**Background**
We make small household appliances for retail brands, on our own assembly lines and with our own tool room. Our customers want a robot vacuum cleaner for homes with pets: hard floors, thin rugs, door sills, much hair. It should sweep, suck and damp-wipe in one pass and need little attention. It will be used with a charging dock that already exists.

**Goals**
- Travel at 0.2 m/s or more and cross 12 mm sills.
- Sweep at least 15 mm beyond the side of the body; wipe a track at least 240 mm wide.
- Give 600 Pa of suction with the inlet closed.
- Hold 0.5 litre and 0.15 kg of dirt, and be emptied without being turned over.
- Run 1.8 hours on an 11.1 V battery at an average draw of 15 W.
- Sense furniture at a push below 5 N, and stop at stairs.
- Show the time and take commands on the machine itself.

**Constraints**
- 50,000 a year.
- Body under 340 mm across and 85 mm high, soft sweeping parts excepted; mass under 2.0 kg.
- The dock has two upward contacts 78 mm apart, which meet the underside 100 mm ahead of the body's centre. Docking may be 8 mm off in any direction. It supplies 19 V and 0.6 A. The same supply must also plug in directly, by a 5.5 x 2.1 mm barrel plug.
- No finger may reach the fan, even with the dirt container removed.
- Sweeping parts, wiping cloth and battery must be replaceable with one screwdriver at most.
- Indoor use, with dust, hair and damp from wiping.

**Design reasoning**

Coordinates: x runs rearward from the body's centre, z up from the floor.

## What sills, hair and 15 W demand

1. **Sill load.** With 0.15 kg of dirt the robot weighs 1.95 kg, or 19.1 N. A 60 mm wheel at the foot of a 12 mm sill has a lever of √(30² − 18²) = 24 mm to its edge. If two wheels carry everything, each needs 9.6 N x 0.024 m = 0.23 N m.

2. **No roller brush.** A roller picks up more from rugs, and a 340 mm body could house one. But hair winds round it, and it needs power. The fan takes 0.8 A x 11.1 V = 8.9 W, which leaves 6 W for all else. A 0.3 A roller motor adds 3.3 W, over half of that, and with every motor at its rated current it cuts the run to 3.4 Ah / 2.13 A = 1.6 h. I use two side brushes that sweep toward an open suction mouth. They clean rugs less well; whether that will do on thin ones must be tested and asked of the buyer.

## Fitting bin, wheels and fan in one disc

3. **Bin in the middle.** It lifts out upward through a lid, between the wheels. The inside is about 94 x 145 x 51 mm, or 0.70 litre; filter and handle recess leave about 0.6. Fan and battery lie behind it; main board, caster and brush drives lie ahead.

4. **Keeping the nose down.** Fan and battery pull the weight rearward. A steel bar of 12 x 48 x 22 mm (99 g), 75 mm ahead of the axle, adds 7.4 kg mm of nose-down moment. I estimate the centre of mass 10 mm ahead of the axle and 38 mm high. Dirt in the bin, 7.5 mm behind the axle, brings it back to 8.7 mm, so the nose lifts above 9.81 x 8.7/38 = 2.2 m/s². The software must accelerate below that.

## Wheels that follow the floor

5. **Swinging arms.** The underside is 10 mm up, so a 12 mm sill lifts the body and fixed wheels would hang. Raising the body by the 10 mm that the height limit allows would put the mouth 19 mm above the floor instead of 9. Instead, each wheel drops 20 mm on a 58 mm arm. A spring of about 9.7 N on an 18.5 mm lug presses it down with 9.7 x 18.5/57 = 3.1 N. The robot's weight normally holds the arms on their upper stops, which fixes the mouth's height.

6. **Motor on the arm's pivot.** On the wheel's axis, the 30.8 mm can would reach inboard from y = 88 to 57, through the bin bay's wall at 74 to 77. Moving the wheels 19 mm out, to the size limit, still leaves no room for its tail shaft. On the pivot it lies ahead of the bin.

7. **Gears.** Four stages of 12:33 teeth, module 0.7, give 57:1. At 80 rpm the robot runs at 0.25 m/s. The current limit allows 0.33 N m against the 0.23 needed; the continuous rating is 0.15 N m, or 5 N of push per wheel. A sintered bronze pinion stands the motor's speed; four acetal gears follow, three of them on steel pins. The axle runs in a bronze bush 8 mm long.

## Moving dirt to the bin

8. **Brushes.** They stand 181 mm apart and reach 78 mm. Their tips pass 17 mm beyond the body, and stay 25 mm apart in the middle, so they never clash. Two gear stages give 16.4:1 and 0.04 N m at 150 rpm, which is 0.5 N at the tips. Soft arms fold back at obstacles.

9. **Air path.** The mouth narrows to a slot of 65 x 9 mm. At an estimated 5 litres a second the air there moves at 8.5 m/s. A 44 mm impeller at 15,000 rpm has a tip speed of 35 m/s; I estimate 790 Pa shut off. Four bars part the fan's inlet into 4.2 mm slots. A rubber lip behind the mouth ends 0.3 mm above the floor.

10. **Mop.** The carrier floats on four hooks, 1 mm down and 2 mm up, and rests on the cloth by its own weight. On a flat floor it takes no weight off the drive wheels, but it presses with under 1 N, so it wipes film, not dried stains.

## Touch, stairs and dock

11. **Bumper.** It slides 4 mm on slotted tongues. Each return spring pulls 0.1 N/mm x 10.5 mm = 1.1 N on a 20 mm lever, against 28 mm at the bumper: about 1.4 N for the pair at rest, and 1.8 N when pushed in. Each arm trips a microswitch. V-shaped slot ends centre the bumper and let it yield sideways.

12. **Stairs.** Three infrared sensors look down, in front and ahead of each wheel. The front one leads the caster's roller by 39 mm when it trails, but by 21 mm just after reversing. Braking from 0.25 m/s at 2.5 m/s² takes 12.5 mm.

13. **Power and wiring.** Three 18650 cells give 11.1 V and 3.4 Ah. Nickel-plated pads of about 20 x 22.5 mm meet the dock; sunk lanes lead its contacts in. A barrel socket sits beside the main switch. Four digits and four touch keys lie ahead of the lid. Wires to the rear run over the wheel covers between two ribs, clear of the springs. Two clips take the bumper lead's flexing off the solder. The display lead is 150 mm long, so the top can stand beside the robot while it is plugged in.

## Making 50,000 a year

- **ABS, injection moulded:** shells with 2.5 mm walls, housings with mostly 1.5 mm. Tall walls have 0.5 degrees of draft; most faces where mould halves shut on each other lean 3.5 degrees.
- **Acetal and PA6, moulded:** gears, caster fork and roller, the bumper's sleeves, brush shafts. Gear gates are sunk below running faces or sit on a shaft's end.
- **PC, moulded dark:** sensor windows and display lens.
- **TPE, moulded:** tyres, floor lip, buffer strip, and brushes round a hard core and tufts. The bin's flap is pressed silicone.
- **Metal:** sintered pinions, headed caster stem, stamped pads, sawn counterweight, coiled springs.
- **Soft goods, die-cut:** foam seals and cloth.
- **Bought:** motors, battery, switches, latch, bushes, filters, bristles, pins and screws.

## Building and servicing it

1. Build wheel arms, brush drives, fan, caster, bumper and top as units.
2. Fit pads, floor sensors, switches, caster and counterweight to the chassis.
3. Screw in fan and brush drives; lay in the arms, screw on their covers, hook on the springs.
4. Fit the bumper arms, slide the bumper home and screw down its sleeves.
5. Fit main board, power panel and leads.
6. Plug in the top and screw it on from below with six screws.
7. Add mouth, lip, battery, brushes, bin and mop.

Each brush comes off with one screw, the battery door with two; the mop and caster pull off by hand.

## Verdict on every target

- **Volume, 50,000 a year:** not shown yet. The processes suit it, but cycle times, tools and assembly hours must be worked out.
- **Size:** met, 302 mm across (under 340) and 75 mm high (under 85).
- **Mass:** met, 1.8 kg (under 2.0).
- **Speed:** met by calculation, 0.25 m/s against 0.2.
- **12 mm sill:** missed so far where the edge is square; other edges are to be tested. Once the sloping nose has lifted the body by 2 mm, the edge meets the caster's dome where it rises at about 65 degrees, though little weight rests there. The wheels have torque enough, but on the edge they need a friction coefficient of tan 53° = 1.3, or a hold by the tread's blocks. The mop's passage is unproven too. Before release the dome must slope more gently, and the tyres need deeper blocks that hook the edge. The dome already fills its well, and the well reaches the front stair sensor, so these need a new layout; the slope and the blocks have to be found on a square test sill, and such blocks run louder.
- **Sweeping and wiping:** wiping is met, about 268 mm wide inside the cloth's hem against 240. The brushes reach 17 mm beyond the side against 15, but drag bends the tufts back: to be tested; the tyres leave room for tufts up to 2 mm longer. There is no water tank; how long a cloth wetted by hand stays damp must be tried.
- **Suction:** to be tested; 790 Pa estimated shut off, about 500 Pa at working flow.
- **Dirt:** met, about 0.6 litre against 0.5; emptied upright. The 0.15 kg adds only 1.5 N to the handle's two steel pins.
- **15 W and 1.8 h:** to be tested. At 15 W the pack lasts 37.7 Wh / 15 W = 2.5 h. With every motor at its rated current the draw is 1.83 A, or 20 W, and 2.6 Ah cells would last only 1.4 h. The 3.4 Ah cells are of the same size and cost more, but by their nominal charge they last 3.4/1.83 = 1.86 h even then; with so little to spare, that run must be timed. The average draw must be measured too: at 20 W the 15 W would be missed, and the fan would need a thriftier motor.
- **Bumper below 5 N:** up to 1.8 N from the springs; friction and switches to be tested.
- **Stairs:** to be tested. Just after reversing, only about 35 ms would remain to react at full speed, and nothing looks down at the rear. Because a falling robot can hurt someone below, the software, still to be shown, must let it reverse only over floor just crossed, and then drive on at no more than 0.1 m/s until the caster has swung round: braking takes 2 mm, which leaves (21 − 2)/100 = 0.19 s to react.
- **Clock and commands:** not proven. Digits and keys have their window, board and pads, but circuit and clock software aren't in the model yet.
- **Dock and plug:** the plug is met by a 5.5 x 2.1 mm socket, and the pads cover 8 mm of error each way, as they reach 9 mm. The charger's input current must be worked out against the 0.6 A at 19 V. Off their middle, the dock's contacts must ride over the pads' 0.5 mm edge, which is to be tested.
- **Fingers:** met by the 4.2 mm slots, and 4.1 mm ones in the exhaust grille; the smallest test finger (IEC 61032, probe 19) is 5.6 mm thick. The fan can still run with the bin out, and draw in hair; it needs a switch that prevents this.
- **Replacement:** met; brushes and battery door have like 2.2 mm cross-recess screws, and the cloth peels off its hook tape.
- **Dust, hair and damp:** to be tested.

Two more points stay open. By my estimate an arm needs about 5 N to seat on its stop while the robot speeds up, and its wheel carries little more than 7 N; both loads must be measured. The linear regulator turns (12.6 − 3.3) V x 0.13 A = 1.2 W into heat; the copper round it must be sized for that, and its temperature needs testing.

The model does not yet include the changes named for the sill: it still has the steep caster dome and the shallower tyre blocks.

design.py (build123d, millimetres) builds the pieces and their assembly, and ends with product, the parts list, where each made piece names the folder of its shop programs. Its other words: bodies: what moves as one, the first standing still; joins: how the copies of a body hold; joints: a tree, each at 0 in the pose drawn; after: joints that move first; holds_by: the pair that keeps a setting, or hand, or load; lifted: off the floor for this move; stops: copies that meet at the end of a range; couples: gears, screws, belts and cables; followers: pushed along until they touch; rolls: how it runs on the floor; springs: their two ends; cables: drawn only; order: each copy with the way it comes from, and how far; show: about six seconds of the product at work; comes_out: pulls right out; along: threaded on before the wire is fixed; limbs: a latch, tab or flap that bends as part of its piece; yearly: how many are made in a year; spec: the ratings, loads, sizes and flows of such a product; drives: what moves each axis; tools: tool points with their payload. Part 1 of 4:

FILE: design.py
"""Robot vacuum cleaner with two side brushes, a suction mouth and a mop. It faces -x; its left side is -y."""

from functools import cache
from math import acos, asin, atan2, copysign, cos, degrees, hypot, pi, radians, sin, tan

from build123d import *


DRAFT, MORE_DRAFT, PIN_DRAFT = 0.5, 1, 0.65  # degrees: on tall walls and posts, on housings, on journals and deep holes
WALL, THIN = 2.5, 1.5  # shells; housings inside them
PILOT, SMALL_PILOT = 2.3, 1.75  # for thread-forming screws 2.9 and 2.2
CLEAR, SMALL_CLEAR = 3.2, 2.5
POST, SMALL_POST = 6.4, 5  # their bosses
PIN, TIGHT, SNUG = 2, 0.02, 0.04  # steel pins; a seat is so much smaller under a knurl, and so much larger round a pin that is shut in
LEAD_IN = 0.3  # chamfer at the mouth of a bore
ROOT, THIN_ROOT, RIB_ROOT = 1.2, 0.75, 0.5  # radii in the inside corners of shells and of housings, and at the feet of ribs
SHUT_OFF = 3.5  # degrees: the lean of an edge or face at which a mould's halves shut on each other
SCAR, SCAR_W = 0.4, 5  # more room for a gate's scar, where its face lies close to another

# Chassis
FLOOR_Z, KNEE_Z, RIM_Z = 10, 19.5, 22
DECK_IN = FLOOR_Z + WALL  # the floor's upper face
FLAT_R, TUB_R = 124, 147.5
FRONT_R, FRONT_X = 141.5, 2.5  # the front half stands back for the bumper: radius and centre
NOSE_X, SPLIT_X = -143, 7  # tip under the front cliff sensor; where the rear shell begins
GATE = (-3, 0)  # sprue, in a dimple
CASE_SCREWS, CASE_SEAT = [(-72, 30), (48, 105), (108, 77)], 52  # each on both sides
RIB_ANGLES = [18, 35.5]  # on the rear slope
VENT_ANGLES, VENT_R = [22, 25, 28, 31], (131, 140)  # cooling slots behind the fan's motor, clear of the battery's bay
EXHAUST_TOP, EXHAUST_SLOTS, EXHAUST_BAR = 17, 5, 1.4  # the grille under the fan's outlet
PAD_AT, PAD_L, PAD_W, PAD_T, PAD_SEAT = (-99.6, 39), 20, 22.5, 0.5, 0.8
PAD_LANE, LANE_FLARE = (-88, -112, 27, 52), (-135, 25, 57)  # sunk lanes lead the dock's contacts to the pads
PAD_TAB, PAD_TAB_H = 6, 6
BAY, BAY_R, BAY_WALL = (-42.3, 57.3, -74.4, 74.4), 7.5, 2.2  # room for the bin, at the floor
BATTERY_BAY, BATTERY_ROOF = (60, 117.5, -15, 54), 32
BATTERY_LEAD, PLUG_ROOM, SOCKET_CUT = (84, 61), (66, 102, 45, 70), (10, 5.8)  # finger room beside the pack, under its door
DOOR_SCREWS, DOOR_T = [(88, -20.5), (88, 75.5)], 2
WEIGHT, WEIGHT_X = (12, 48, 22), -74.75  # steel bar that keeps the nose down against battery and fan

# Top
SHELL_R, PLATE_Z, PLATE_TOP = 148, 66, 68
DECK_R, DECK_UNDER, DECK_Z = 138, 70.5, 72.5
DECK_SCREW_R, DECK_SCREW_ANGLES, DECK_BOSS_Z = 124, [20, 62, 138], 64
RING_R, RING_X, RING_BAR = 107.5, 7.5, (-84, 70.2)  # the bar runs across its front: foremost x, top
RING_SCREW, RING_BOSS_Z = (-82.2, 52), 63
LID_R, LID_FRONT, LID_GAP = 99, -79.1, 0.5
LID_PIVOT, LID_OPEN = (-93, 67), 80  # x and z; degrees
NECK_Y, NECK_W, NECK_T, NECK_LEG = 42, 6.6, 5, -89  # goose-neck arms; the direction of their legs from the pivot
LID_PIN, LID_PIN_END, GUSSET_END, NECK_SLOT_END = 4.5, 53, -59, -62
NECK_WEB, HINGE_RIB, HINGE_RIB_Z = 3.7, 1.4, 57
LID_LUG, LUG_D, LUG_END = (-77, 61.6), 4.4, 34.2  # x and z of the lugs when they stop the open lid
FRICTION_RING, FRICTION_Y, FRICTION_SEAT = (4, 1.5), 50.6, 6.6  # an O-ring on each pivot, squeezed by a fifth
BEZEL, BEZEL_Z, BEZEL_BEVEL = (-111, -82, -63, 63), 73, (3, 0.5)
LENS, LENS_T, LENS_Z = (-113, -93.3, -51, 51), 1.5, 71.8
LENS_GATE = (-103, 38)  # on its underside, away from the digits
KEY_X, KEY_YS = -88.5, [-31, -12.5, 12.5, 31]
KEY_PAD = (5, 8, 9)  # conductive foam, squeezed under each touch key
DISPLAY, DISPLAY_Z, DISPLAY_SCREW = (-112, -84.5, -36, 36), 62, (-103, 30)  # board
LATCH_X, LATCH_BODY, LATCH_FLANGE = 67, (12, 20, 17), (16, 27, 0.9)
STRIKE_Z, STRIKE_NECK, JAW_Z, JAW_ROOT, JAW_OPEN = 59, 66.5, 62.6, 56, 10
LATCH_PRESS, LATCH_POP, LID_PRESS = 1.6, 4, 0.55  # the plunger's over-travel and its lift; the lid's over-travel in degrees
REAR_W, REAR_TOP = 50, 39  # rear window
PANEL_ANGLE, PANEL_W, PANEL_TOP = 62, 30, 48  # switch and socket
PANEL_BACK, PANEL_T, PANEL_MID = 142, 1.6, 35
SWITCH_AT, SWITCH_CUT, JACK_AT = -6.5, (8.5, 13.5), 7

# Bumper
BUMPER_R, BUMPER_Z, TOP_Z, BUMPER_END, LIP_R = 151, 21, 75, 2.6, 138.5
BUMPER_LEAN, BUMPER_TRAVEL, BUMPER_SPAN = 1, 4, 177  # beyond its span each end runs straight on
WINDOW_Z, PANE_T = (40, 58), 1.5
FRONT_PANE, SIDE_PANE, SIDE_PANE_AT = 51.6, 55.5, 55.25  # degrees: spans, and the side pane's middle from the front
STRIP_Z, STRIP_SPAN, STRIP_SUNK, STRIP_PROUD = (24, 35), 166, 0.8, 0.6
SKIRT_R, SKIRT_Z, SKIRT_SCREW_R, SKIRT_SCREW_ANGLES, SKIRT_BOSS_TOP = 143.5, 17, 147, [14, 50, 86.5], 28
SKIRT_REBATE = (75, 16, 3, 0.6)  # beside each cliff sensor: degrees from the front, span, width, depth
BUMPER_STOPS, SIDE_TAB = [24, 86], (-31, -21, 136.5)  # ribs that meet the deck; tabs that lie on the chassis
TONGUE_POST, TONGUE_Z, SLEEVE_D, SLIDER_T = (-124, 46), 22.3, 5.2, 2
SLEEVE_FLANGE, SIDE_PLAY = 10, 1.3  # once pushed in, the bumper gives so far to a knock from the side
EYE_ANGLES, EYE_R, EYE_Z = [-66, -37, 0, 37, 66], 143.6, 49  # obstacle sensors
CLIP_ANGLE, WIRE_CLIP = 18, (143.9, 51, 57)  # slotted ribs grip their wires: radius, foot and end of the slot
LEVER_AT, LEVER_Z, LEVER_NOSE_ANGLE = (-129, 28), 30.1, 24.5
LEVER_TAIL, LEVER_FINGER, LEVER_TIP, LEVER_ANCHOR_X = 20, 15, 4, -99
BUMP_SWITCH, SWITCH_HOLES, SWITCH_L, SWITCH_T = (-118.6, 18.3), 6.5, 12.8, 5.8

# Wheels
TRACK, TYRE_D, TYRE_W, HUB_D, TREAD_BLOCKS, TREAD_DEPTH = 232, 60, 16, 50, 18, 1.8
ARM_PIVOT, ARM_Y, ARM_W, ARM_DROP = (-57, 38), 88, 19, 21  # x and z; inboard face; width; degrees
ARM_SEAM, CASE_R, NOSE_R, ARM_WALL, ARM_FLOOR = 10, 14.6, 13.6, 2, 1.6
ARM_BEND = 21.4  # degrees by which the gear train arches at each gear
MODULE, PINION, WHEEL_GEAR = 0.7, 12, 33  # four like stages; the brush motors share the pinion
GEAR_W, GEAR_STEP, GEAR_Z, PINION_W = 3, 3.7, 2.2, 4
GEAR_RECESS, BRUSH_WEB_Z = 1.2, 4.7  # the webs lie sunk between hub and rim
PINION_BORE = 1.985  # pressed on a motor's knurled shaft
SHIFT, BACKLASH = 0.3, 0.1  # in modules, on each gear
AXLE_D, AXLE_FLATS, AXLE_END, BUSH = 8, 6.4, 32, (8, 12, 8)
SLEEVE_L, TRUNNION_D, TRUNNION_L = 10.5, 7, 5  # the arm's journals
ARM_EARS, EAR_D, EAR_SEAT = [(0, -15), (2, -15), (3, 15)], 5.6, 5  # stage, and how far beside it
GEAR_PINS, GEAR_PIN_L, PIN_ROOM = [-2.5, 1, 4.9], 16, 0.8  # where each pin bottoms in the case; room beyond it in the lid
PIN_SLACK = 0.3  # the moulded halves differ by less than this from pin to pin
PIN_BOSS, STUB = 5.6, (3.6, 4.5)  # the axle's inboard journal
COVER, COVER_STEP = (-72.7, 33, 85.85, 128.8), (-40.5, 109.2)
COVER_CORNER = 5  # clears the rib under the top shell
WHEEL_SLOT, ARM_SLOT = (-38, 29, 107, 127), (-26, 19, 87.5, 108)  # the spring takes up the arm's play outward, so the tyre has more room there
DROP_PEG, DROP_PEG_D, DROP_SWITCH = (21, -2), 3.5, (-33.5, 20.75)
CHANNEL_Y, SPRING_LUG, SPRING_ANCHOR = 81.2, 18.5, (14, 57.5)  # between bay and wheel cover
CURB_Z, COVER_SEAT, COVER_TOP, COVER_SCREWS = 20, 23, 64, [(-44.5, 113.5), (-12, 81.85), (37, 116)]  # they stand round the arm's stop
COVER_EAR, STOP_RIB = (9.4, 4, 12), 2.4  # an ear's width, its reach and its gussets' height
WIRE_WAY, WIRE_PITCH = (-61, 3, 88, 99.6), 1.6  # between two ribs on each wheel cover
WHEEL_SPRING, LEVER_SPRING = (0.8, 6.5, 55, 54.6), (0.35, 4, 30, 17.5)  # wire, outside, coils, free length
WHEEL_SPRING_TENSION = 3  # newtons, wound in

# Caster
CASTER, CASTER_WELL, CASTER_ROOF, CASTER_TOP = (-107, 0), 47, 26, 33
CASTER_TRAIL, ROLLER_D, ROLLER_W, STEM_D, FORK_Z = 9, 20, 19.6, 4, 21
WELL_RIM, FORK_GRIPS = 0.8, [-5, 0, 5]

# Side brushes
BRUSH, BRUSH_SCREW = (-88, 90.5), (-99, 68)
DISH_R, DISH_Z, HUB_COLLAR = 33, 16, (12.1, 13.4, 13)  # the collar keeps hair from the shaft: radii, lower edge
BRUSH_HUB_D, BRUSH_HUB_Z, BRUSH_ARM, BRUSH_REACH, BRUSH_DROOP = 23, (7, 13.7), 32, 78, 12
TUFT_T, TUFT_BEND = 1.4, 120  # the floor bends each tuft to this radius
BRUSH_CORE = (9, 17, 9.8, 1.4)  # boss; flange, its underside and thickness
BRUSH_POSE = {-1: 175, 1: 194}  # direction of an arm, left and right
BRUSH_GEAR, LAST_MODULE, LAST_PINION, LAST_GEAR = 41, 0.5, 10, 48  # two stages
BRUSH_BASE_Z, BRUSH_ROOF_Z, BRUSH_SHAFT, BRUSH_HEX, BRUSH_BEARING = 23, 32, 6.4, 5, 10
BRUSH_LEG, BRUSH_EAR = 7.4, (31, 14.5)  # screws beside the shaft and beside the motor

# Suction
MOUTH, MOUTH_Z, MOUTH_SEAT, MOUTH_SCREW = (-82, -65, -40, 48, 35.5), 9, 11.5, (-76, 42.3)  # front, shoulder, rear; half widths
MOUTH_WAIST, MOUTH_TAB = (-50, 37), (4, 1.2)
THROAT_FRONT, THROAT_KNEE, THROAT_GAP = -63.5, 15, 9  # the opening narrows to a slot, in which the air is fast enough for grit
DUCT, DUCT_ROOF, SILL_Z = (-66, -42.2, -35, 35), 31.5, 19
LIP_X, LIP_HALF, LIP_SCREWS = (-38.5, -26), 30, [(-32, -24), (-32, 0), (-32, 24)]
LIP_EDGE, CLAMP_HALF, LIP_BOSS_TOP = 0.3, 37, 16  # the lip all but sweeps the floor
BIN, BIN_Z, BIN_TOP = (-40.9, 55.9, -73.9, 73.9), 14, 66.9
BIN_HINGE, BIN_HINGE_Y, KNUCKLE_D, KNUCKLE_W = (60.6, 64.7), 56, 4.4, 8
BIN_LIFT, BIN_OPEN = 115, 271.1  # taken out, its cover swings round until it lies on the rear wall
HANDLE_PIVOT, HANDLE_HALF, HANDLE_RISE, HANDLE_W, HANDLE_T = (20, 65.3), 46, 36, 8.5, 4
INLET, FLAP_PEG = (30, 19.5, 30.5), (18, 38.5)  # half width, sill and top
COVER_TAB = (56, 9.5)  # it stands out in front of the bin's cover, which is lifted by it
CATCH_W, CATCH_T, CATCH_ROOT, CATCH_GAP, CATCH_BARB, CATCH_PRESS = 20, 1.3, 50, (1.3, 2), 0.9, 4  # press tab: gap at root and top; degrees
SEAL_T, SEAL_GAP, SEAL_W, COVER_RIB = 2, 1.4, 3, (1.2, 5)  # soft foam round cover and filter, free and squeezed; the cover's rib inside it
FILTER_Y, FILTER, FINE_FILTER = -23, (80, 46, 15.6), (77.8, 43.8, 14)
FILTER_RAIL, FILTER_BEAD = (2.5, 1.8, 41), 0.3  # the frame's rails: width, foot, length
MESH_Z, MESH_T, PLEATS, PLEAT_DEPTH, FILTER_GRIP = 1.3, 0.3, 16, 9.5, (24, 8)
BAY_RIBS, RAMP_Z = (55, 22), 57  # they locate the bin between its seals: y in front and behind; where their ramps end
FAN_AT, FAN_INLET, FAN_SPIGOT, FAN_FRONT = (58.2, -46, 38.2), 26, 34, 5.8
GUARD_BARS, GUARD_BAR = 4, (1.2, 3)  # they part the inlet into slots of 4.2 mm
IMPELLER_D, IMPELLER_EYE, BLADE_H, FAN_BLADES = 44, 22, 8, 9
VOLUTE, VOLUTE_DEPTH = [(0.6, 23.7), (-1.5, 25.8), (-1.5, 45)], 22  # the spiral's arcs from the tongue on: x of the centre, radius
VOLUTE_TONGUE, OUTLET_EDGE = (-24.6, -4), -20
FAN_EAR, GROMMET, SPACER_L = (95, 20.5), (9, 6, 4, 4.5), 4  # the ears lie level with the fan's axis; grommet: outside, neck, bore, height
DUCT_SEAL, FAN_SEAL, EXHAUST_SEAL = 2, 3, 3  # soft open-cell polyurethane foam, 4 kPa at 40 %

# Mop
MOP_X, MOP_R, CLOTH_T, CARRIER_Z, CARRIER_TOP = 35, 143, 3, 4, 15
MOP_EAR, HEM_W = (21, 127), 3.5
MOP_DROP, MOP_RISE = 1, 2  # it floats so far on its hooks, and lies on the floor by its own weight
MOP_HOOKS, HOOK_Z, HOOK = [(54, 86), (125, 22)], 17, (8, 1.3, 0.8)  # each on both sides; their ledges; width, thickness, barb
MOP_VENT = (-46, 26, 9)  # a notch in the rim lets the exhaust out to the rear: direction, span, sill
TAPE, MOP_TAPES = (24, 40), [(56, -62), (56, 62), (108, 0)]

# Boards
MAIN, MAIN_Z, MAIN_T, MAIN_SCREWS = (-124, -47, -43, 43), 40, 1.6, [(-101, 32), (-53, 29)]
SMALL_T, IR_BOARD, IR_HOLE, IR_EYE = 1.2, (28, 9), (11, -1), (-3, -1)
EYE_PITCH, HOOD, HOOD_TUBE = 8.4, (15, 4, 3.7), (4.4, 1.9)  # emitter and receiver each stand in a black tube
CLIFFS, CLIFF_WINDOW, CLIFF_Z = [(137.3, 180, 1), (134.4, 114, 1), (134.4, -114, -1)], (19, 6.4), (18, 20, 23)  # radius, angle, hand
POST_HOLE, ENCODER_BORE, TAB_HOLE = 11.5, 3, 2.3
REAR_EYE, ENCODER_D, ENCODER_TAB, TAB_AT = (138.5, 31), 24, (14, 12.6), 0.33  # a motor's terminals stand at this share of its diameter
PLUGS = {  # on the main board: centre, and the direction of the row of pins
    "battery": (-51, 2.8, 90), "switch": (-51, 12.8, 90), "socket": (-51.5, 21, 90), "rear": (-51.5, -8, 90), "fan": (-50.8, -17.5, 90),
    "display": (-104, -21, 90), "bumper": (-120, -7.5, 90), "front cliff": (-120, 7, 90), "pads": (-113, 7, 270),
    **{f"{hand} {name}": (x, side * y, way) for hand, side in (("left", -1), ("right", 1))
       for name, (x, y, way) in {"wheel": (-57, 39.3, 0), "drop": (-66.5, 39.3, 0), "cliff": (-77.5, 39.3, 0), "brush": (-110, 39, 0), "bump": (-120, 18.5, 90)}.items()}}
PACK_PLUG, FAN_PLUG, POWER_PLUG, SIGNAL_PLUG = (2.5, 7), (2.5, 7.6), (2, 6), (1.5, 4.3)  # JST XH, XA, PH and ZH: pitch, height
IR_WIRES, IR_PITCH, ENCODER_PLUG, DISPLAY_PLUG = (-3, 3.1), 2.5, (0, 8.8), (-91, -21.8)

# Bought motors: can, length, shaft, its length, boss, its height, screw pitch, thread, tail shaft
WHEEL_MOTOR = (24.4, 30.8, 2, 6, 6.4, 1.4, 17, 2, 7)
BRUSH_MOTOR = (32, 19.5, 2, 5.6, 6.4, 1.2, 17, 2, 0)
FAN_MOTOR = (27.7, 32.6, 2.3, 12, 10, 1.4, 16, 2.5, 0)
TAB_L, SWITCH_HINGE = 3.4, (-5.4, 5.3)  # their terminals; a microswitch's lever

ADD, CUT, KEEP = Mode.ADD, Mode.SUBTRACT, Mode.INTERSECT
SLOPE, SHUT_SLOPE = tan(radians(DRAFT)), tan(radians(SHUT_OFF))


# ---------------------------------------------------------------- sketches and features that all pieces use

def polar(r, angle, at=(0, 0)):
    return at[0] + r * cos(radians(angle)), at[1] + r * sin(radians(angle))


def both(*points):
    """Each point on the left and on the right."""
    return [(p[0], side * p[1], *p[2:]) for p in points for side in (-1, 1)]


def outline(*corners):
    """A sketch through corners (x, y), rounded where they are (x, y, radius)."""
    area = sum(a[0] * b[1] - b[0] * a[1] for a, b in zip(corners, corners[1:] + corners[:1]))
    with BuildSketch() as sketch:
        Polygon(*[c[:2] for c in (corners if area > 0 else corners[::-1])], align=None)
        for x, y, radius in [c for c in corners if len(c) > 2 and c[2] > 0]:
            fillet(sketch.vertices().sort_by_distance((x, y, 0))[0], radius)
    return sketch.sketch


def oblong(x0, x1, y0, y1, radius=0, grow=0):
    x0, x1, y0, y1, radius = x0 - grow, x1 + grow, y0 - grow, y1 + grow, radius and radius + grow
    return outline((x0, y0, radius), (x1, y0, radius), (x1, y1, radius), (x0, y1, radius))


def centred(long, wide, radius=0, grow=0):
    return oblong(-long / 2, long / 2, -wide / 2, wide / 2, radius, grow)


def tongue(wide, long):
    """Round about the origin, and square at so far along +x."""
    with BuildSketch() as sketch:
        Circle(wide / 2)
        Rectangle(long, wide, align=(Align.MIN, Align.CENTER))
    return sketch.sketch


def segment(radius, centre, x0, x1):
    """What lies between x0 and x1 of a circle about (centre, 0)."""
    with BuildSketch() as sketch:
        with Locations((centre, 0)):
            Circle(radius)
        add(oblong(x0, x1, -radius - 1, radius + 1), mode=KEEP)
    return sketch.sketch


def pull(sketch, z0, z1, mode=ADD, taper=DRAFT, at=((0, 0),), twin=False, end=0):
    """Extrudes a sketch from z0 to z1, narrowing on the way, at each place; twin: mirrored to the other side too; end: a radius round its far face."""
    with BuildPart() as feature:
        extrude(sketch, abs(z1 - z0), dir=(0, 0, z1 - z0))
        if taper:
            draft(feature.faces().filter_by(Axis.Z, reverse=True), Plane.XY, taper if z1 > z0 else -taper)
        if end:
            fillet(feature.faces().sort_by(Axis.Z)[-1 if z1 > z0 else 0].edges(), end)
    solids = [s.moved((p if isinstance(p, Location) else Pos(*p)) * Pos(Z=z0)) for p in at for s in feature.solids()]
    add(solids + [s.mirror(Plane.XZ) for s in solids if twin], mode=mode)


def block(x0, x1, y0, y1, z0, z1, mode=ADD, **where):
    pull(oblong(x0, x1, y0, y1), z0, z1, mode, 0, **where)


def turn(corners, mode=ADD, at=((0, 0),), span=360):
    """Revolves a section (r, z) about z at each place; a shorter span lies evenly about +x."""
    with BuildPart() as feature:
        revolve((Rot(Z=-span / 2 % 180 - 180 if span < 360 else 0) * Plane.XZ.location * outline(*corners).face()), Axis.Z, span)
    add([feature.solid().moved(p if isinstance(p, Location) else Pos(*p)) for p in at], mode=mode)


def posts(at, d, z0, z1, mode=ADD, taper=DRAFT, end=0):
    """Round posts, d across at z0, narrowing toward z1; end: a radius round their far face."""
    turn([(0, z0), (d / 2, z0), (d / 2 - abs(z1 - z0) * tan(radians(taper)), z1, end), (0, z1)], mode, at)


def holes(at, d, z0, z1):
    posts(at, d, z0, z1, CUT, 0)


def lead_in(at, d, z0, z1, size=LEAD_IN):
    """A chamfer at the mouth z0 of holes that run toward z1."""
    deep = copysign(size + 0.1, z1 - z0)
    turn([(0, z0), (d / 2 + size, z0), (d / 2 - 0.1, z0 + deep), (0, z0 + deep)], CUT, at)


def cored(at, d, z0, z1):
    """Deep holes, d across at their chamfered mouth z0."""
    posts(at, d, z0, z1, CUT, PIN_DRAFT)
    lead_in(at, d, z0, z1)


def inside_corners(part, *levels):
    """The edges on these levels in which a wall meets a floor or a roof."""
    return [edge for z in levels for edge in part.edges().filter_by(Plane.XY).filter_by_position(Axis.Z, z - 0.01, z + 0.01) if edge.is_interior]


def row(count):
    return [k - (count - 1) / 2 for k in range(count)]


def along_x(y=0, z=0):
    """A place whose z runs along +x; its x is the piece's y, and its y the piece's z."""
    return Plane((0, y, z), (0, 1, 0), (1, 0, 0)).location


def along_y(x=0, z=0):
    """A place whose z runs along -y; its x is the piece's x, and its y the piece's z."""
    return Plane((x, 0, z), (1, 0, 0), (0, -1, 0)).location


# ---------------------------------------------------------------- top

DECK_SCREWS = both(*[polar(DECK_SCREW_R, a) for a in DECK_SCREW_ANGLES])
NECK_R = LID_FRONT - LID_PIVOT[0]  # the goose neck's inner radius
NECK_IN, NECK_OUT = NECK_Y - NECK_W / 2 - 0.8, NECK_Y + NECK_W / 2 + 0.5  # the slots in which it swings
NOTCHES = [(along_x(), REAR_W, REAR_TOP), (Rot(Z=PANEL_ANGLE) * along_x(), PANEL_W, PANEL_TOP)]
CHEEK_Y = DECK_R + 0.6
BIN_RIM = [edge + copysign((BIN_TOP - BIN_Z) * SLOPE, edge) for edge in BIN]  # the bin at its top
PANEL_PLACE = Rot(Z=PANEL_ANGLE) * along_x(0, PANEL_MID)


def shell_radius(z):
    return SHELL_R - (z - RIM_Z) * tan(radians(1))


def shell_room(grow=0):
    """The inside of the rear wall, under its rounded shoulder."""
    top = DECK_Z - WALL + grow
    with BuildPart() as room:
        turn([(DECK_R + WALL - grow, PLATE_Z + grow), (DECK_R + WALL - grow + 0.1, top - 0.4), (shell_radius(top) - WALL + grow, top - 1.2, 3 + grow),
              (shell_radius(RIM_Z - 1) - WALL + grow, RIM_Z - 1), (0, RIM_Z - 1), (0, PLATE_Z + grow)])
        pull(oblong(SPLIT_X + WALL - grow, 200, -200, 200), RIM_Z - 1, DECK_Z, KEEP)
    return room.part


def wall_notch(wide, top, grow=0):
    """A notch in the rear wall's lower edge, as seen from outside. Its sides lean for the mould's shut-off"""
    half, foot = wide / 2 + grow, wide / 2 + grow + (top - RIM_Z) * SHUT_SLOPE
    return outline((-foot, RIM_Z), (foot, RIM_Z), (half, top + grow, 2), (-half, top + grow, 2))


def cheek_gap():
    """Only two cheeks close the wall's ends. Their inner edges lie behind the bumper, and lean for the mould's shut-off."""
    with BuildPart() as gap:
        pull(oblong(0, 20, -CHEEK_Y, CHEEK_Y, 0, (PLATE_Z - RIM_Z + 1) * SHUT_SLOPE), RIM_Z - 1, PLATE_Z, taper=SHUT_OFF)
    return gap.part


def saddle(d):
    """A slot that is open upward and round below, about a pivot."""
    return outline((-d / 2, 2), (-d / 2, -d / 2, d / 2 - 0.05), (d / 2, -d / 2, d / 2 - 0.05), (d / 2, 2))


def make_top_shell():
    pivot_x, pivot_z = LID_PIVOT
    lug_x, lug_z = LID_LUG
    post_x, post_y = CASE_SCREWS[0]
    with BuildPart() as shell:
        turn([(0, RIM_Z), (SHELL_R, RIM_Z), (shell_radius(DECK_Z), DECK_Z - 1.2, 5.2), (DECK_R + 0.4, DECK_Z - 0.4), (DECK_R + 0.3, PLATE_TOP), (0, PLATE_TOP)])
        pull(oblong(SPLIT_X, 200, -200, 200), RIM_Z, TOP_Z, KEEP)
        add(shell_room(), mode=CUT)
        add(cheek_gap(), mode=CUT)
        posts([(0, 0)], 2 * DECK_R - 0.4, PLATE_Z, PLATE_TOP, taper=0)
        turn([(132, PLATE_TOP), (137.5, PLATE_TOP), (137.5, PLATE_Z), (136, PLATE_Z, ROOT), (135.9, 58), (134.2, 58), (134, PLATE_Z, ROOT), (132, PLATE_Z)],
             at=[Rot(Z=180)], span=178)  # skirt behind the bumper
        for place, wide, top in NOTCHES:
            pull(wall_notch(wide, top), 140, 150, CUT, 0, [place])
        pull(oblong(*BAY, BAY_R, 0.5), PLATE_Z, PLATE_TOP, CUT, 0)
        block(BAY[1], BIN_HINGE[0] + 4.5, BIN_HINGE_Y - 8, BIN_HINGE_Y + 8, PLATE_Z, PLATE_TOP, CUT, twin=True)
        pull(oblong(BIN_RIM[0] - COVER_TAB[1], BAY[0], -COVER_TAB[0] / 2, COVER_TAB[0] / 2, 3, 0.8), PLATE_Z, PLATE_TOP, CUT, 0)
        pull(centred(*LATCH_BODY[:2]), PLATE_Z, PLATE_TOP, CUT, 0, [(LATCH_X, 0)])
        pull(oblong(-57, -54, -12, -6, 0.5), PLATE_Z, PLATE_TOP, CUT, 0)  # test port
        # Saddles for the lid's pivots, pads that stop its lugs, and the opening under the display
        pull(oblong(pivot_x - 5, NECK_SLOT_END + HINGE_RIB, NECK_OUT, NECK_OUT + HINGE_RIB), PLATE_Z, HINGE_RIB_Z, twin=True)  # ribs lead the hinge's load to the front posts
        pull(oblong(NECK_SLOT_END, NECK_SLOT_END + HINGE_RIB, -NECK_OUT - 1, NECK_OUT + 1), PLATE_Z, HINGE_RIB_Z)
        feet = ShapeList(inside_corners(shell, PLATE_Z)).filter_by_position(Axis.X, pivot_x, BAY[0])
        fillet([edge for edge in feet if edge.center().X > NECK_SLOT_END + 1 or abs(edge.center().Y) > NECK_OUT + 1], THIN_ROOT)  # on the ribs' outside
        pull(oblong(pivot_x - 5.2, pivot_x + 5.2, NECK_OUT, LID_PIN_END + 2), PLATE_Z, pivot_z - FRICTION_SEAT / 2 - 1.3, twin=True)
        pull(oblong(post_x, NECK_SLOT_END + 1, post_y - HINGE_RIB / 2, post_y + HINGE_RIB / 2), PLATE_Z, HINGE_RIB_Z, twin=True)
        pull(saddle(LID_PIN), -LID_PIN_END - 0.4, LID_PIN_END + 0.4, CUT, 0, [along_y(*LID_PIVOT)])
        pull(saddle(FRICTION_SEAT), FRICTION_Y - 1, FRICTION_Y + 1, CUT, 0, [along_y(*LID_PIVOT)], twin=True)
        pull(oblong(lug_x - 3, lug_x + 4, post_y, NECK_IN), PLATE_Z, lug_z + LUG_D / 2, twin=True)
        pull(oblong(DISPLAY[0] - 1.5, lug_x - 3, -NECK_OUT, NECK_OUT, 1), 60, PLATE_TOP, CUT, 0)
        block(-82, NECK_SLOT_END, NECK_IN, NECK_OUT, PLATE_Z, PLATE_TOP, CUT, twin=True)
        # Cups for the bosses of deck and ring, posts for the case screws
        for places, seat in ((DECK_SCREWS, DECK_BOSS_Z), (both(RING_SCREW), RING_BOSS_Z)):
            posts(places, SMALL_POST + 3.4, PLATE_Z, seat - THIN)
            posts(places, SMALL_POST + 0.4, PLATE_TOP, seat, CUT)
            holes(places, SMALL_CLEAR, 60, PLATE_Z)
        posts(both(*CASE_SCREWS), POST, PLATE_Z, CASE_SEAT + WALL)
        cored(both(*CASE_SCREWS), PILOT, CASE_SEAT + WALL, PLATE_Z)
    return shell.part


def bezel_outline(grow=0):
    x0, x1, _, half = BEZEL
    nose, wide = LENS[0] - grow, LENS[3] + grow
    x0, half = x0 - grow, half + grow
    return outline((x1, -half), (x1, half), (x0, half, 1.5), (x0, wide), (nose, wide, 1), (nose, -wide, 1), (x0, -wide), (x0, -half, 1.5))


def make_deck():
    with BuildPart() as deck:
        turn([(0, DECK_Z), (RING_R + RING_X + 6, DECK_Z, 250), (DECK_R - 0.05, DECK_Z - 0.6, 0.6), (DECK_R, PLATE_TOP), (DECK_R - THIN, PLATE_TOP), (DECK_R - THIN, DECK_UNDER), (0, DECK_UNDER)])
        pull(segment(RING_R + 0.15, RING_X, BEZEL[1] - 0.5, 200), DECK_UNDER, DECK_Z, CUT, 0)
        pull(bezel_outline(0.15), DECK_UNDER, DECK_Z, CUT, 0)
        posts(DECK_SCREWS, SMALL_POST, DECK_UNDER, DECK_BOSS_Z)
        cored(DECK_SCREWS, SMALL_PILOT, DECK_BOSS_Z, DECK_UNDER)
    return deck.part


def make_lid_ring():
    """The lid's frame, closed in front by a bar under the bezel."""
    bar_x, bar_top = RING_BAR
    with BuildSketch() as groove:
        add(segment(RING_R - THIN, RING_X, 0, 200))
        Circle(LID_R + LID_GAP + THIN, mode=CUT)
    with BuildPart() as ring:
        pull(segment(RING_R, RING_X, BEZEL[1], 200), DECK_UNDER, DECK_Z, taper=0)
        pull(segment(RING_R + 2, RING_X, BEZEL[1], 200), PLATE_TOP, DECK_UNDER, taper=0)  # flange under the deck
        block(BEZEL[1], LID_FRONT, -61, 61, bar_top, DECK_Z, CUT)
        block(bar_x, BEZEL[1], -58, 58, PLATE_TOP, bar_top)
        pull(segment(LID_R + LID_GAP, 0, LID_FRONT - LID_GAP, 200), DECK_Z, PLATE_TOP, CUT, MORE_DRAFT)
        pull(groove.sketch, PLATE_TOP, DECK_UNDER + 0.2, CUT, 0)
        block(bar_x, LID_FRONT, NECK_IN, NECK_OUT, PLATE_TOP, PLATE_TOP + 0.6, CUT, twin=True)  # room for the goose necks
        block(LID_FRONT - 2 * LID_GAP, LID_FRONT, NECK_IN, NECK_OUT, PLATE_TOP, bar_top, CUT, twin=True)
        posts(both(RING_SCREW), SMALL_POST, PLATE_TOP, RING_BOSS_Z, taper=MORE_DRAFT)
        cored(both(RING_SCREW), SMALL_PILOT, RING_BOSS_Z, bar_top - 1)
    return ring.part


LUG_OPEN = (LID_LUG[0] - LID_PIVOT[0], LID_LUG[1] - LID_PIVOT[1])
LUG, KNEE = polar(hypot(*LUG_OPEN), degrees(atan2(LUG_OPEN[1], LUG_OPEN[0])) - LID_OPEN), polar(NECK_R + NECK_T / 2, NECK_LEG)  # from the pivot, with the lid shut


def goose_neck():
    """The bow of the lid's arm seen from the side, about its pivot."""
    out, top = NECK_R + NECK_T, DECK_UNDER - LID_PIVOT[1]
    with BuildSketch() as neck:
        Circle(out)
        Circle(NECK_R, mode=CUT)
        add(outline((0, 0), polar(40, NECK_LEG), (40, -40), (40, 0)), mode=KEEP)
        add(outline((NECK_R, 0), (out, 0), (out + 0.1, top), (NECK_R, top)))
    return neck.sketch


def neck_leg():
    """From the pivot down to the bow, with a heel that carries the lug."""
    with BuildSketch() as leg:
        for start, end in (((0, 0), KNEE), ((0, 0), LUG), (KNEE, LUG)):
            SlotCenterPoint(((start[0] + end[0]) / 2, (start[1] + end[1]) / 2), end, NECK_T)
    return leg.sketch


def neck_slab():
    """The drafted slices in which the goose necks lie."""
    with BuildPart() as slab:
        pull(oblong(LID_PIVOT[0] - 2 * NECK_T, GUSSET_END + 1, NECK_Y - NECK_W / 2, NECK_Y + NECK_W / 2), DECK_UNDER, 45, twin=True)
    return slab.part


def make_lid():
    x, z = LID_PIVOT
    pivot, lug = [along_y(x, z)], [along_y(x + LUG[0], z + LUG[1])]
    gusset = outline((NECK_R + 1, DECK_UNDER - z), (GUSSET_END - x, DECK_UNDER - z), (NECK_R + 2, -7))
    with BuildPart() as leg_slab:  # its inboard face leans the other way, so that the mould can leave the lug
        for end in (DECK_UNDER, 45):
            pull(oblong(x - 2 * NECK_T, x + NECK_T, NECK_IN + 0.4, NECK_Y), z + LUG[1], end, twin=True)
    with BuildPart() as legs:
        pull(neck_leg(), -50, 50, taper=0, at=pivot)
        add(neck_slab() + leg_slab.part, mode=KEEP)
    with BuildPart() as coring:  # a channel along each bow and gusset, and a pocket up each leg
        pull(oblong(x + NECK_T / 2, 0, NECK_Y - 1.2, NECK_Y + 1.2), 45, DECK_UNDER, twin=True)
        holes(pivot, 2 * (NECK_R + NECK_WEB), -50, 50)
        block(x, x + NECK_R + NECK_WEB, -50, 50, z, DECK_UNDER, CUT)
        pull(centred(2.6, 2.4), 45, z - 0.5, at=both((x, NECK_Y)))
    with BuildPart() as necks:
        pull(gusset, -50, 50, taper=0, at=pivot)
        pull(goose_neck(), -50, 50, taper=0, at=pivot)
        add(neck_slab(), mode=KEEP)
    with BuildPart() as strike:  # the arrow that the latch grips
        half = [(0.6, STRIKE_Z), (2, JAW_Z - 0.6), (2, JAW_Z - 0.1), (1.1, JAW_Z - 0.1), (1.1, STRIKE_NECK), (2.05, STRIKE_NECK), (2.1, DECK_UNDER)]
        pull(outline(*half, *[(-y, z) for y, z in half[::-1]]), LATCH_X - 3, LATCH_X + 3, taper=0, at=[along_x()])
        pull(centred(5.5, 10), DECK_UNDER, STRIKE_Z, KEEP, at=[(LATCH_X, 0)])
    with BuildPart() as lid:
        pull(segment(LID_R, 0, LID_FRONT, 200), DECK_UNDER, DECK_Z, taper=0)
        fillet(lid.faces().sort_by(Axis.Z)[-1].edges(), 0.7)
        add([necks.part, legs.part, strike.part])
        for side in (-1, 1):
            posts(pivot, LID_PIN - 0.3, side * NECK_Y, side * LID_PIN_END, taper=0)
            posts(lug, LUG_D, side * NECK_Y, side * LUG_END, taper=0)
        add(coring.part, mode=CUT)
    return lid.part


def make_bezel():
    pivot_x, pivot_z = LID_PIVOT
    seat = LENS_Z - THIN
    bevel = outline((-BEZEL_BEVEL[0], 0), (0, -BEZEL_BEVEL[1]), (0, 0))
    with BuildPart() as bezel:
        pull(bezel_outline(), DECK_UNDER, BEZEL_Z, taper=0)
        chamfer(bezel.faces().sort_by(Axis.Z)[-1].edges(), 0.3)
        pull(bevel, BEZEL[0] - 1, BEZEL[1] + 1, CUT, 0, [along_x(BEZEL[3], BEZEL_Z)], twin=True)
        pull(oblong(LENS[0] - 2.5, RING_BAR[0] - 1, BEZEL[2] - 2, BEZEL[3] + 2, 1), PLATE_TOP, DECK_UNDER, taper=0)  # flange under the deck
        block(LENS[0] + 0.5, RING_BAR[0], -NECK_OUT, NECK_OUT, PLATE_TOP, seat, CUT)
        block(BEZEL[0] + 2, RING_BAR[0] - 2, LID_PIN_END + 0.4, BEZEL[3] - 2, PLATE_TOP, DECK_UNDER + 0.5, CUT, twin=True)
        block(BEZEL[0] + 2, RING_BAR[0] - 2, NECK_Y, LID_PIN_END + 0.4, pivot_z + LID_PIN / 2, PLATE_TOP, CUT, twin=True)  # keeps the lid's pivots in
        for side in (-1, 1):
            holes([along_y(*LID_PIVOT)], FRICTION_SEAT, side * (FRICTION_Y - 1), side * (FRICTION_Y + 1))
        block(pivot_x + 1.5, BEZEL[1] - 1.5, -NECK_OUT, NECK_OUT, seat, DECK_UNDER + 0.5, CUT)
        block(LENS[0] - 1, *LENS[1:], LENS_Z, BEZEL_Z, CUT)
        pull(oblong(-110, -96, -20.5, 20.5, 1), seat, LENS_Z, CUT, 0)  # the digits shine through
        holes([LENS_GATE], SCAR_W, LENS_Z - SCAR - 0.1, LENS_Z)
        block(LENS[1] + 1, BEZEL[1] - 1, -0.3, 0.3, BEZEL_Z - 0.2, BEZEL_Z, CUT, at=[(0, y) for y in (-25.5, 0, 25.5)])  # lines between the keys
        posts(both(DISPLAY_SCREW), SMALL_POST, seat, DISPLAY_Z + SMALL_T)
        cored(both(DISPLAY_SCREW), SMALL_PILOT, DISPLAY_Z + SMALL_T, seat)
    return bezel.part


def make_lens():
    with BuildPart() as lens:
        pull(oblong(*LENS, 1.2, -0.1), 0, LENS_T, taper=0)
        chamfer(lens.faces().sort_by(Axis.Z)[-1].edges(), 0.3)
    return lens.part


def wall_band(outside, thick, z0, z1):
    """Section of a strip that lies so far outside the rear wall's face."""
    return [(shell_radius(z) + outside - t, z) for z, t in ((z0, 0), (z1, 0), (z1, thick), (z0, thick))]


def make_rear_window():
    with BuildPart() as window:
        turn(wall_band(-0.1, WALL + 0.2, RIM_Z, REAR_TOP), span=30)
        pull(wall_notch(REAR_W, REAR_TOP, -0.15), 140, 150, KEEP, 0, [along_x()])
        turn(wall_band(-WALL - 0.1, 1.2, RIM_Z, REAR_TOP + 2), span=23)  # flange behind the wall
    return window.part


def make_power_panel():
    """It lies along +x, as seen from outside."""
    face = PANEL_BACK + PANEL_T
    half_h = PANEL_TOP - PANEL_MID
    with BuildPart() as panel:
        pull(wall_notch(PANEL_W, PANEL_TOP, -0.15), face, face + 3.2, at=[along_x()])
        pull(oblong(-PANEL_W / 2 - 2.5, PANEL_W / 2 + 2.5, RIM_Z, PANEL_TOP + 1.5), PANEL_BACK, face, taper=0, at=[along_x()])
        pull(centred(PANEL_W - 3, 2 * half_h - 3, 1), face + 4, face, CUT, 1, [along_x(0, PANEL_MID)])
        pull(centred(*SWITCH_CUT), PANEL_BACK, face, CUT, 0, [along_x(SWITCH_AT, PANEL_MID)])  # rocker switch 15 x 10.5
        holes([along_x(JACK_AT, PANEL_MID)], 8.2, PANEL_BACK, face)  # barrel socket 5.5 x 2.1, M8
    return panel.part


# ---------------------------------------------------------------- bumper

SKIRT_SCREWS = both(*[polar(SKIRT_SCREW_R, 180 - a) for a in SKIRT_SCREW_ANGLES])
FORWARD = [Rot(Z=180)]
PANES = [(0, FRONT_PANE), (-SIDE_PANE_AT, SIDE_PANE), (SIDE_PANE_AT, SIDE_PANE)]


def bumper_radius(z):
    return BUMPER_R - (z - BUMPER_Z) * tan(radians(BUMPER_LEAN))


def bumper_band(outside, inside, z0, z1, flare=0):
    """Section of a strip between two depths under the bumper's face."""
    return [(bumper_radius(z) - depth, z) for z, depth in ((z0 - flare, outside), (z1 + flare, outside), (z1, inside), (z0, inside))]


def bumper_recess(angle, span, depth, low, high):
    """An end that lies at the side is square to the slide that forms it."""
    rear = abs(angle) + span / 2
    over = 2 if rear > 45 else 0
    with BuildPart() as recess:
        turn(bumper_band(-1, depth, low, high, 0.15), at=[Rot(Z=180 + angle + (angle and copysign(over, angle)))], span=span + 2 * over)
        block(-(bumper_radius(high) - depth) * cos(radians(rear + 2 - over)), 10, -200, 200, 0, TOP_Z, CUT)
    return recess.part


def bumper_window(angle, span):
    """A pane's recess and the opening in it. The sill stands clear of the gate's scar on the pane's lower edge."""
    low, high = WINDOW_Z
    return bumper_recess(angle, span, PANE_T, low - SCAR, high) + bumper_recess(angle, span - 2 * degrees(THIN / BUMPER_R), WALL + 0.3, low + THIN, high - THIN)


def bumper_inside(grow):
    """The inner face, from the wall's foot to the lip's edge."""
    return [(BUMPER_R - WALL + grow, BUMPER_Z), (bumper_radius(72) - WALL + grow, TOP_Z - 2.9 + grow, 3 + grow), (LIP_R, TOP_Z - 1.8 + grow)]


def bumper_room(grow=0):
    """What the wall and the lip enclose."""
    with BuildPart() as room:
        turn([(0, BUMPER_Z), *bumper_inside(grow), (0, TOP_Z - 1.8 + grow)])
    return room.part


def make_bumper():
    low = WINDOW_Z[0]
    section = [(LIP_R, TOP_Z), (bumper_radius(74), TOP_Z - 0.8, 5), (BUMPER_R, BUMPER_Z), *bumper_inside(0)]
    eyes, clips = [Rot(Z=180 + a) for a in EYE_ANGLES], [Rot(Z=180 + CLIP_ANGLE)]
    long, wide = IR_BOARD
    clip_r, clip_foot, clip_end = WIRE_CLIP
    with BuildPart() as inside:  # stop ribs, holders for the obstacle sensors, clips for their wires and bosses for the skirt
        pull(oblong(-BUMPER_R, -90, -0.8, 0.8), TOP_Z, PLATE_Z, at=both(*[(0, y) for y in BUMPER_STOPS]))
        posts([(-BUMPER_TRAVEL, 0)], 2 * DECK_R + 0.1, PLATE_Z, TOP_Z, CUT)
        pull(oblong(EYE_R - 1.6, BUMPER_R, long / 2 - 1.1, long / 2 + 1.9), TOP_Z, EYE_Z - wide / 2, at=eyes, twin=True)
        block(EYE_R - 0.2, EYE_R + SMALL_T, -long / 2 - 0.1, long / 2 + 0.1, low, EYE_Z + wide / 2, CUT, at=eyes)
        pull(oblong(clip_r - 1.9, BUMPER_R, -0.9, 0.9), TOP_Z, clip_foot, at=clips, twin=True)
        pull(oblong(clip_r - 0.55, clip_r + 0.55, -2, 2), clip_foot, clip_end, CUT, at=clips, twin=True)
        posts(SKIRT_SCREWS, SMALL_POST, SKIRT_BOSS_TOP, BUMPER_Z)
        add(bumper_room(0.5), mode=KEEP)
    with BuildPart() as bumper:
        turn(section, at=FORWARD, span=BUMPER_SPAN)
        pull(outline(*section), 0, 10, taper=0, at=[Rot(Z=90 - BUMPER_SPAN / 2) * along_x()], twin=True)
        pull(oblong(BUMPER_END, 30, -200, 200), TOP_Z + 1, BUMPER_Z - 1, CUT)
        add(inside.part)
        add([bumper_window(*pane) for pane in PANES], mode=CUT)
        add(bumper_recess(0, STRIP_SPAN, STRIP_SUNK, *STRIP_Z), mode=CUT)
        cored(SKIRT_SCREWS, SMALL_PILOT, BUMPER_Z, SKIRT_BOSS_TOP - 1.2)
    return bumper.part


def pane(span):
    with BuildPart() as glass:
        turn(bumper_band(0, PANE_T, WINDOW_Z[0] + 0.1, WINDOW_Z[1] - 0.1), span=span - 0.1)
    return glass.part


def make_front_pane():
    return pane(FRONT_PANE)


def make_side_pane():
    return pane(SIDE_PANE)


def make_buffer_strip():
    face_low, face_high, *back = bumper_band(-STRIP_PROUD, STRIP_SUNK, STRIP_Z[0] + 0.1, STRIP_Z[1] - 0.1)
    with BuildPart() as strip:
        turn([(*face_low, 0.5), (*face_high, 0.5), *back], at=FORWARD, span=STRIP_SPAN - 0.1)
    return strip.part

def make_bumper_skirt():
    """The bumper's lower edge, with the slotted tongues on which it slides."""
    x, y = TONGUE_POST
    top = TONGUE_Z + SLIDER_T
    r, half = SLEEVE_D / 2, SLEEVE_D / 2 + SIDE_PLAY
    tip, end = x + r / sin(radians(45)), x - BUMPER_TRAVEL - r - 0.2
    slot = outline((tip, y, r), (tip - half, y + half, 1), (end, y + half, r), (end, y - half, r), (tip - half, y - half, 1))  # its V centres the bumper at rest
    angle, span, wide, deep = SKIRT_REBATE
    with BuildPart() as tongues:
        pull(outline((-150, y - half - 3), (x + 5.5, y - half - 3, 6), (x + 5.5, y + half + 3, 6), (-150, y + half + 3)), BUMPER_Z, top, twin=True)
        pull(oblong(*SIDE_TAB, 150, 2), BUMPER_Z, top, twin=True)
        holes([(0, 0)], 2 * SKIRT_R, BUMPER_Z, TONGUE_Z)
        posts([(0, 0)], 2 * (BUMPER_R - WALL - 0.3), BUMPER_Z, top, KEEP)
        pull(slot, BUMPER_Z, top, CUT, 0, twin=True)
    with BuildPart() as skirt:
        turn([(SKIRT_R, BUMPER_Z), (SKIRT_R + 0.1, SKIRT_Z, 0.5), (BUMPER_R - 0.4, SKIRT_Z, 1), (BUMPER_R, BUMPER_Z)], at=FORWARD, span=190)
        pull(oblong(BUMPER_END - 0.1, 30, -200, 200), SKIRT_Z, BUMPER_Z, CUT, MORE_DRAFT)
        pull(outline((-138, -29), (NOSE_X - BUMPER_TRAVEL - 0.6, -15), (NOSE_X - BUMPER_TRAVEL - 0.6, 15), (-138, 29)), SKIRT_Z, BUMPER_Z, CUT, MORE_DRAFT)
        turn([(SKIRT_R - 1, SKIRT_Z), (SKIRT_R + wide + deep, SKIRT_Z), (SKIRT_R + wide, SKIRT_Z + deep), (SKIRT_R - 1, SKIRT_Z + deep)], CUT, [Rot(Z=180 - angle), Rot(Z=180 + angle)], span)
        add(tongues.part)
        cored(SKIRT_SCREWS, 4.6, SKIRT_Z, SKIRT_Z + 2)
        cored(SKIRT_SCREWS, SMALL_CLEAR + 0.1, SKIRT_Z, BUMPER_Z)
    return skirt.part


# ---------------------------------------------------------------- mop

@cache
def tub_form(inset):
    """The chassis as one solid up to its rim, so far under its skin."""
    half = FRONT_R - inset
    with BuildSketch() as plan:
        with Locations((FRONT_X, 0)):
            Circle(half)
        add(oblong(SPLIT_X + inset, 160, -160, 160))
        add(outline((-130, -36 + inset), (NOSE_X + inset, -14 + inset / 2), (NOSE_X + inset, 14 - inset / 2), (-130, 36 - inset)))
    with BuildPart() as form:
        turn([(0, FLOOR_Z + inset), (FLAT_R - inset / 5, FLOOR_Z + inset, 0 if inset else 30), (TUB_R - inset, KNEE_Z + inset * 2 / 3), (TUB_R - inset, RIM_Z), (0, RIM_Z)])
        pull(plan.sketch, RIM_Z, FLOOR_Z - 1, KEEP)
    return form.part


def mop_form(inset):
    """The carrier as one solid: a half moon whose ends reach forward beside the wheels."""
    tip, inner, front, low = MOP_EAR[0] + inset, MOP_EAR[1] + inset, MOP_X + 1 + inset, CARRIER_Z + inset
    nose = [(front, inner, 1 + inset), (tip, inner, 5 - inset), (tip, inner + 8 - inset, 2.8), (tip + 14, inner + 22 - inset), (160, inner + 22 - inset)]
    with BuildPart() as form:
        turn([(0, low), (MOP_R - 1 - inset, low, 2.5 - inset), (MOP_R - inset, CARRIER_TOP), (0, CARRIER_TOP)])
        pull(outline(*nose, *[(c[0], -c[1], *c[2:]) for c in nose[::-1]]), CARRIER_TOP + 0.5, CARRIER_Z - 0.5, KEEP, 2)
    return form.part


BARB_Z = HOOK_Z + MOP_DROP
HOOK_LEAN = (BARB_Z - CARRIER_Z) * SHUT_SLOPE  # a hook leans outward over its core


def mop_vent():
    way, span, sill = MOP_VENT
    with BuildPart() as notch:
        pull(centred(20, MOP_R * radians(span)), CARRIER_TOP + 1, sill, taper=5, at=[Rot(Z=way) * Pos(MOP_R)])
    return notch.part


def barb_cores():
    """One rises through a window beside each hook, and narrows on all sides for the mould's shut-off."""
    wide, thick, barb = HOOK
    with BuildPart() as cores:
        pull(oblong(-wide / 2 - 0.3, wide / 2 + 0.3, thick, thick + barb + 0.5, 0, HOOK_LEAN), CARRIER_Z, BARB_Z + barb, taper=SHUT_OFF, at=MOP_HOOKS, twin=True)
    return cores.part


def make_mop_carrier():
    """Pushed up, it meets the chassis with its ribs and its whole rim at once."""
    wide, thick, barb = HOOK
    floor, crest = CARRIER_Z + THIN, BARB_Z + barb * tan(radians(40))
    hook = outline((-HOOK_LEAN - 0.05, CARRIER_Z), (thick - HOOK_LEAN, CARRIER_Z), (thick, BARB_Z), (thick + barb, crest), (thick + barb, crest + 0.4), (thick - 0.3, crest + 2.6), (0.05, crest + 2.6))
    with BuildPart() as carrier:
        add(mop_form(0))
        add(mop_form(THIN), mode=CUT)
        pull(oblong(59.2, 60.8, -120, 120), floor, FLOOR_Z)  # ribs that bear on the chassis
        pull(oblong(60, 122, 63.2, 64.8), floor, FLOOR_Z, twin=True)
        add([Pos(Z=-MOP_RISE) * tub_form(0), mop_vent(), barb_cores()], mode=CUT)
        for x, y in MOP_HOOKS:  # they run in slots of the chassis, and let go at a pull
            pull(hook, x - wide / 2, x + wide / 2, taper=0, at=[along_x(y)], twin=True)
    return carrier.part


def cloth_plan(inset):
    with BuildSketch() as plan:
        add(segment(MOP_R + 1 - inset, 1, MOP_X + inset, 200))
        fillet(plan.vertices().group_by(Axis.X)[0], 8 - inset)
    return plan.sketch


def make_cloth():
    with BuildPart() as cloth:
        extrude(cloth_plan(HEM_W), CLOTH_T)
    return cloth.part


def make_binding():
    """The cloth's sewn hem; the edge that lies inside its fold is drawn as one with it."""
    with BuildPart() as hem:
        pull(cloth_plan(0), 0.3, CLOTH_T, taper=0)
        fillet(hem.edges().filter_by(Plane.XY), 1.2)
        extrude(cloth_plan(HEM_W), CLOTH_T, mode=CUT)
    return hem.part


# ---------------------------------------------------------------- side brushes

HUB_EDGE_Z = BRUSH_HUB_Z[0] + 1.8  # where the hub is widest, and the arms leave it
BRISTLE_SLOPE = Pos(Z=HUB_EDGE_Z + BRUSH_HUB_D / 2 * tan(radians(BRUSH_DROOP))) * Rot(Y=BRUSH_DROOP)
ARM_OFFSET = 3  # the arms are offset: they leave the hub beside its centre


def brush_arms(hand):
    lead = degrees(asin(ARM_OFFSET / BRUSH_REACH))
    return [Rot(Z=a - hand * lead) * Pos(Y=hand * ARM_OFFSET) for a in (0, 120, 240)]


def make_bristles(free=False):
    """A tuft, along x from the hub's centre: its strands fan out beyond the arm. Free, it reaches 6 mm below the floor; it is drawn as it lies bent on it."""
    root, tip, slope = BRUSH_ARM - 12, BRUSH_REACH - 0.5, tan(radians(BRUSH_DROOP))
    low = BRISTLE_SLOPE.position.Z - TUFT_T / 2
    knee = low / slope
    under = [(0, low), (tip + 1, low - (tip + 1) * slope)] if free else [(0, low), (knee, 0, TUFT_BEND), (tip + 1, 0)]
    with BuildSketch() as fan:
        add(oblong(root, BRUSH_ARM + 12, -1.4, 1.4))
        for k in range(-2, 3):
            add(outline((BRUSH_ARM + 4, k * 0.5 - 0.4), (tip, k * 2 - 0.7), (tip, k * 2 + 0.7), (BRUSH_ARM + 4, k * 0.5 + 0.4)))
    with BuildPart() as tuft:
        pull(outline(*under, *[(x, z + TUFT_T, *bend) for x, z, *bend in under[::-1]]), -6, 6, taper=0, at=[along_y()])
        pull(fan.sketch, -10, BRUSH_HUB_Z[1], KEEP, 0)
    return tuft.part


def hexagon(flats):
    with BuildSketch() as sketch:
        RegularPolygon(flats / 2, 6, major_radius=False)
    return sketch.sketch


def make_brush_core():
    """The hard centre of a brush: the rubber is moulded round it, and through the holes in its flange."""
    low, top = BRUSH_HUB_Z
    boss, flange, under, thick = BRUSH_CORE
    with BuildPart() as core:
        posts([(0, 0)], boss, under, low, taper=MORE_DRAFT)
        posts([(0, 0)], boss, under, top, taper=MORE_DRAFT)
        posts([(0, 0)], flange, under, under + thick, taper=0)
        holes([polar(6.3, a) for a in range(30, 360, 60)], 2.2, under, under + thick)
        pull(hexagon(BRUSH_HEX + 0.1), top, low + 3.2, CUT)
        turn([(0, top), (BRUSH_HEX / 2 + 0.7, top), (0, top - BRUSH_HEX / 2 - 0.7)], CUT)  # lead-in
        holes([(0, 0)], 4.6, low, low + 1.7)
        holes([(0, 0)], SMALL_CLEAR, low, top)
    return core.part


def brush_hub(hand, inserts=True):
    """Soft hub and arms, which fold back at a wall or a sill."""
    low, top = BRUSH_HUB_Z
    r = BRUSH_HUB_D / 2
    arm = outline((-2.6, 0), (-2.2, -1.8, 0.6), (2.2, -1.8, 0.6), (2.6, 0), (2.2, 1.8, 0.6), (-2.2, 1.8, 0.6))
    with BuildPart() as hub:
        pull(arm, r - 2.5, BRUSH_ARM + 2, taper=0, at=[place * BRISTLE_SLOPE * along_x() for place in brush_arms(hand)])
        block(BRUSH_ARM, BRUSH_ARM + 4, -4, 4, 0, top, CUT, at=brush_arms(hand))
        turn([(0, low), (r - 4, low, 6), (r, HUB_EDGE_Z), (r - 0.2, top), (0, top)])
        holes([(0, 0)], BRUSH_CORE[0] - 0.4, low, top)
        if inserts:
            add([make_brush_core(), *[make_bristles().moved(place) for place in brush_arms(hand)]], mode=CUT)
    return hub.part


def make_left_brush():
    return brush_hub(1)


def make_right_brush():
    return brush_hub(-1)


# ---------------------------------------------------------------- gears

@cache
def teeth(module, count, shift):
    """An involute gear of 20 degrees with a tooth on +x; its tips are shortened by a tenth of the module."""
    pitch, pressure = module * count / 2, radians(20)
    base, root, tip = pitch * cos(pressure), pitch - module * (1.25 - shift), pitch + module * (0.9 + shift)
    start = max(base, root)

    def half(r):
        roll = acos(min(base / r, 1))
        return degrees((pi / 2 + 2 * shift * tan(pressure) - BACKLASH) / count + tan(pressure) - pressure - tan(roll) + roll)

    with BuildSketch() as gear:
        with BuildLine():
            for k in range(count):
                middle = k * 360 / count
                for side in (-1, 1):
                    ThreePointArc(*[polar(r, middle + side * half(r)) for r in (start, (start + tip) / 2, tip)])
                    if root < start:
                        Line(polar(root, middle + side * half(start)), polar(start, middle + side * half(start)))
                Line(polar(tip, middle - half(tip)), polar(tip, middle + half(tip)))
                Line(polar(root, middle + half(start)), polar(root, middle + 360 / count - half(start)))
        make_face()
    return gear.sketch


def meshed(turned, way, driver, follower):
    """How a gear must be turned to mesh with a driver that is turned so, and from which it lies in that direction."""
    return way + 180 + 180 / follower - (turned - way) * driver / follower


def make_pinion():
    """It is pressed on until the flat ram meets the end of the motor's shaft."""
    with BuildPart() as gear:
        extrude(teeth(MODULE, PINION, SHIFT), PINION_W)
        holes([(0, 0)], PINION_BORE, 0, PINION_W)
        lead_in([(0, 0)], PINION_BORE, 0, PINION_W)
        lead_in([(0, 0)], PINION_BORE, PINION_W, 0)
    return gear.part


def make_wheel_gear():
    with BuildPart() as gear:
        extrude(teeth(MODULE, WHEEL_GEAR, -SHIFT), GEAR_W)
        pull(teeth(MODULE, PINION, SHIFT), GEAR_W, GEAR_W + GEAR_STEP + 0.3, taper=0)
        turn([(3.2, 0), (8.4, 0), (8.2, GEAR_RECESS), (3.4, GEAR_RECESS)], CUT)
        holes([(0, 0)], PIN + 0.2, 0, 2 * GEAR_STEP)
        lead_in([(0, 0)], PIN + 0.2, 0, GEAR_W)
    return gear.part


def axle_end(grow=0):
    return segment(AXLE_D / 2 - 0.2 + grow, 0, -AXLE_FLATS / 2 - grow, AXLE_FLATS / 2 + grow)
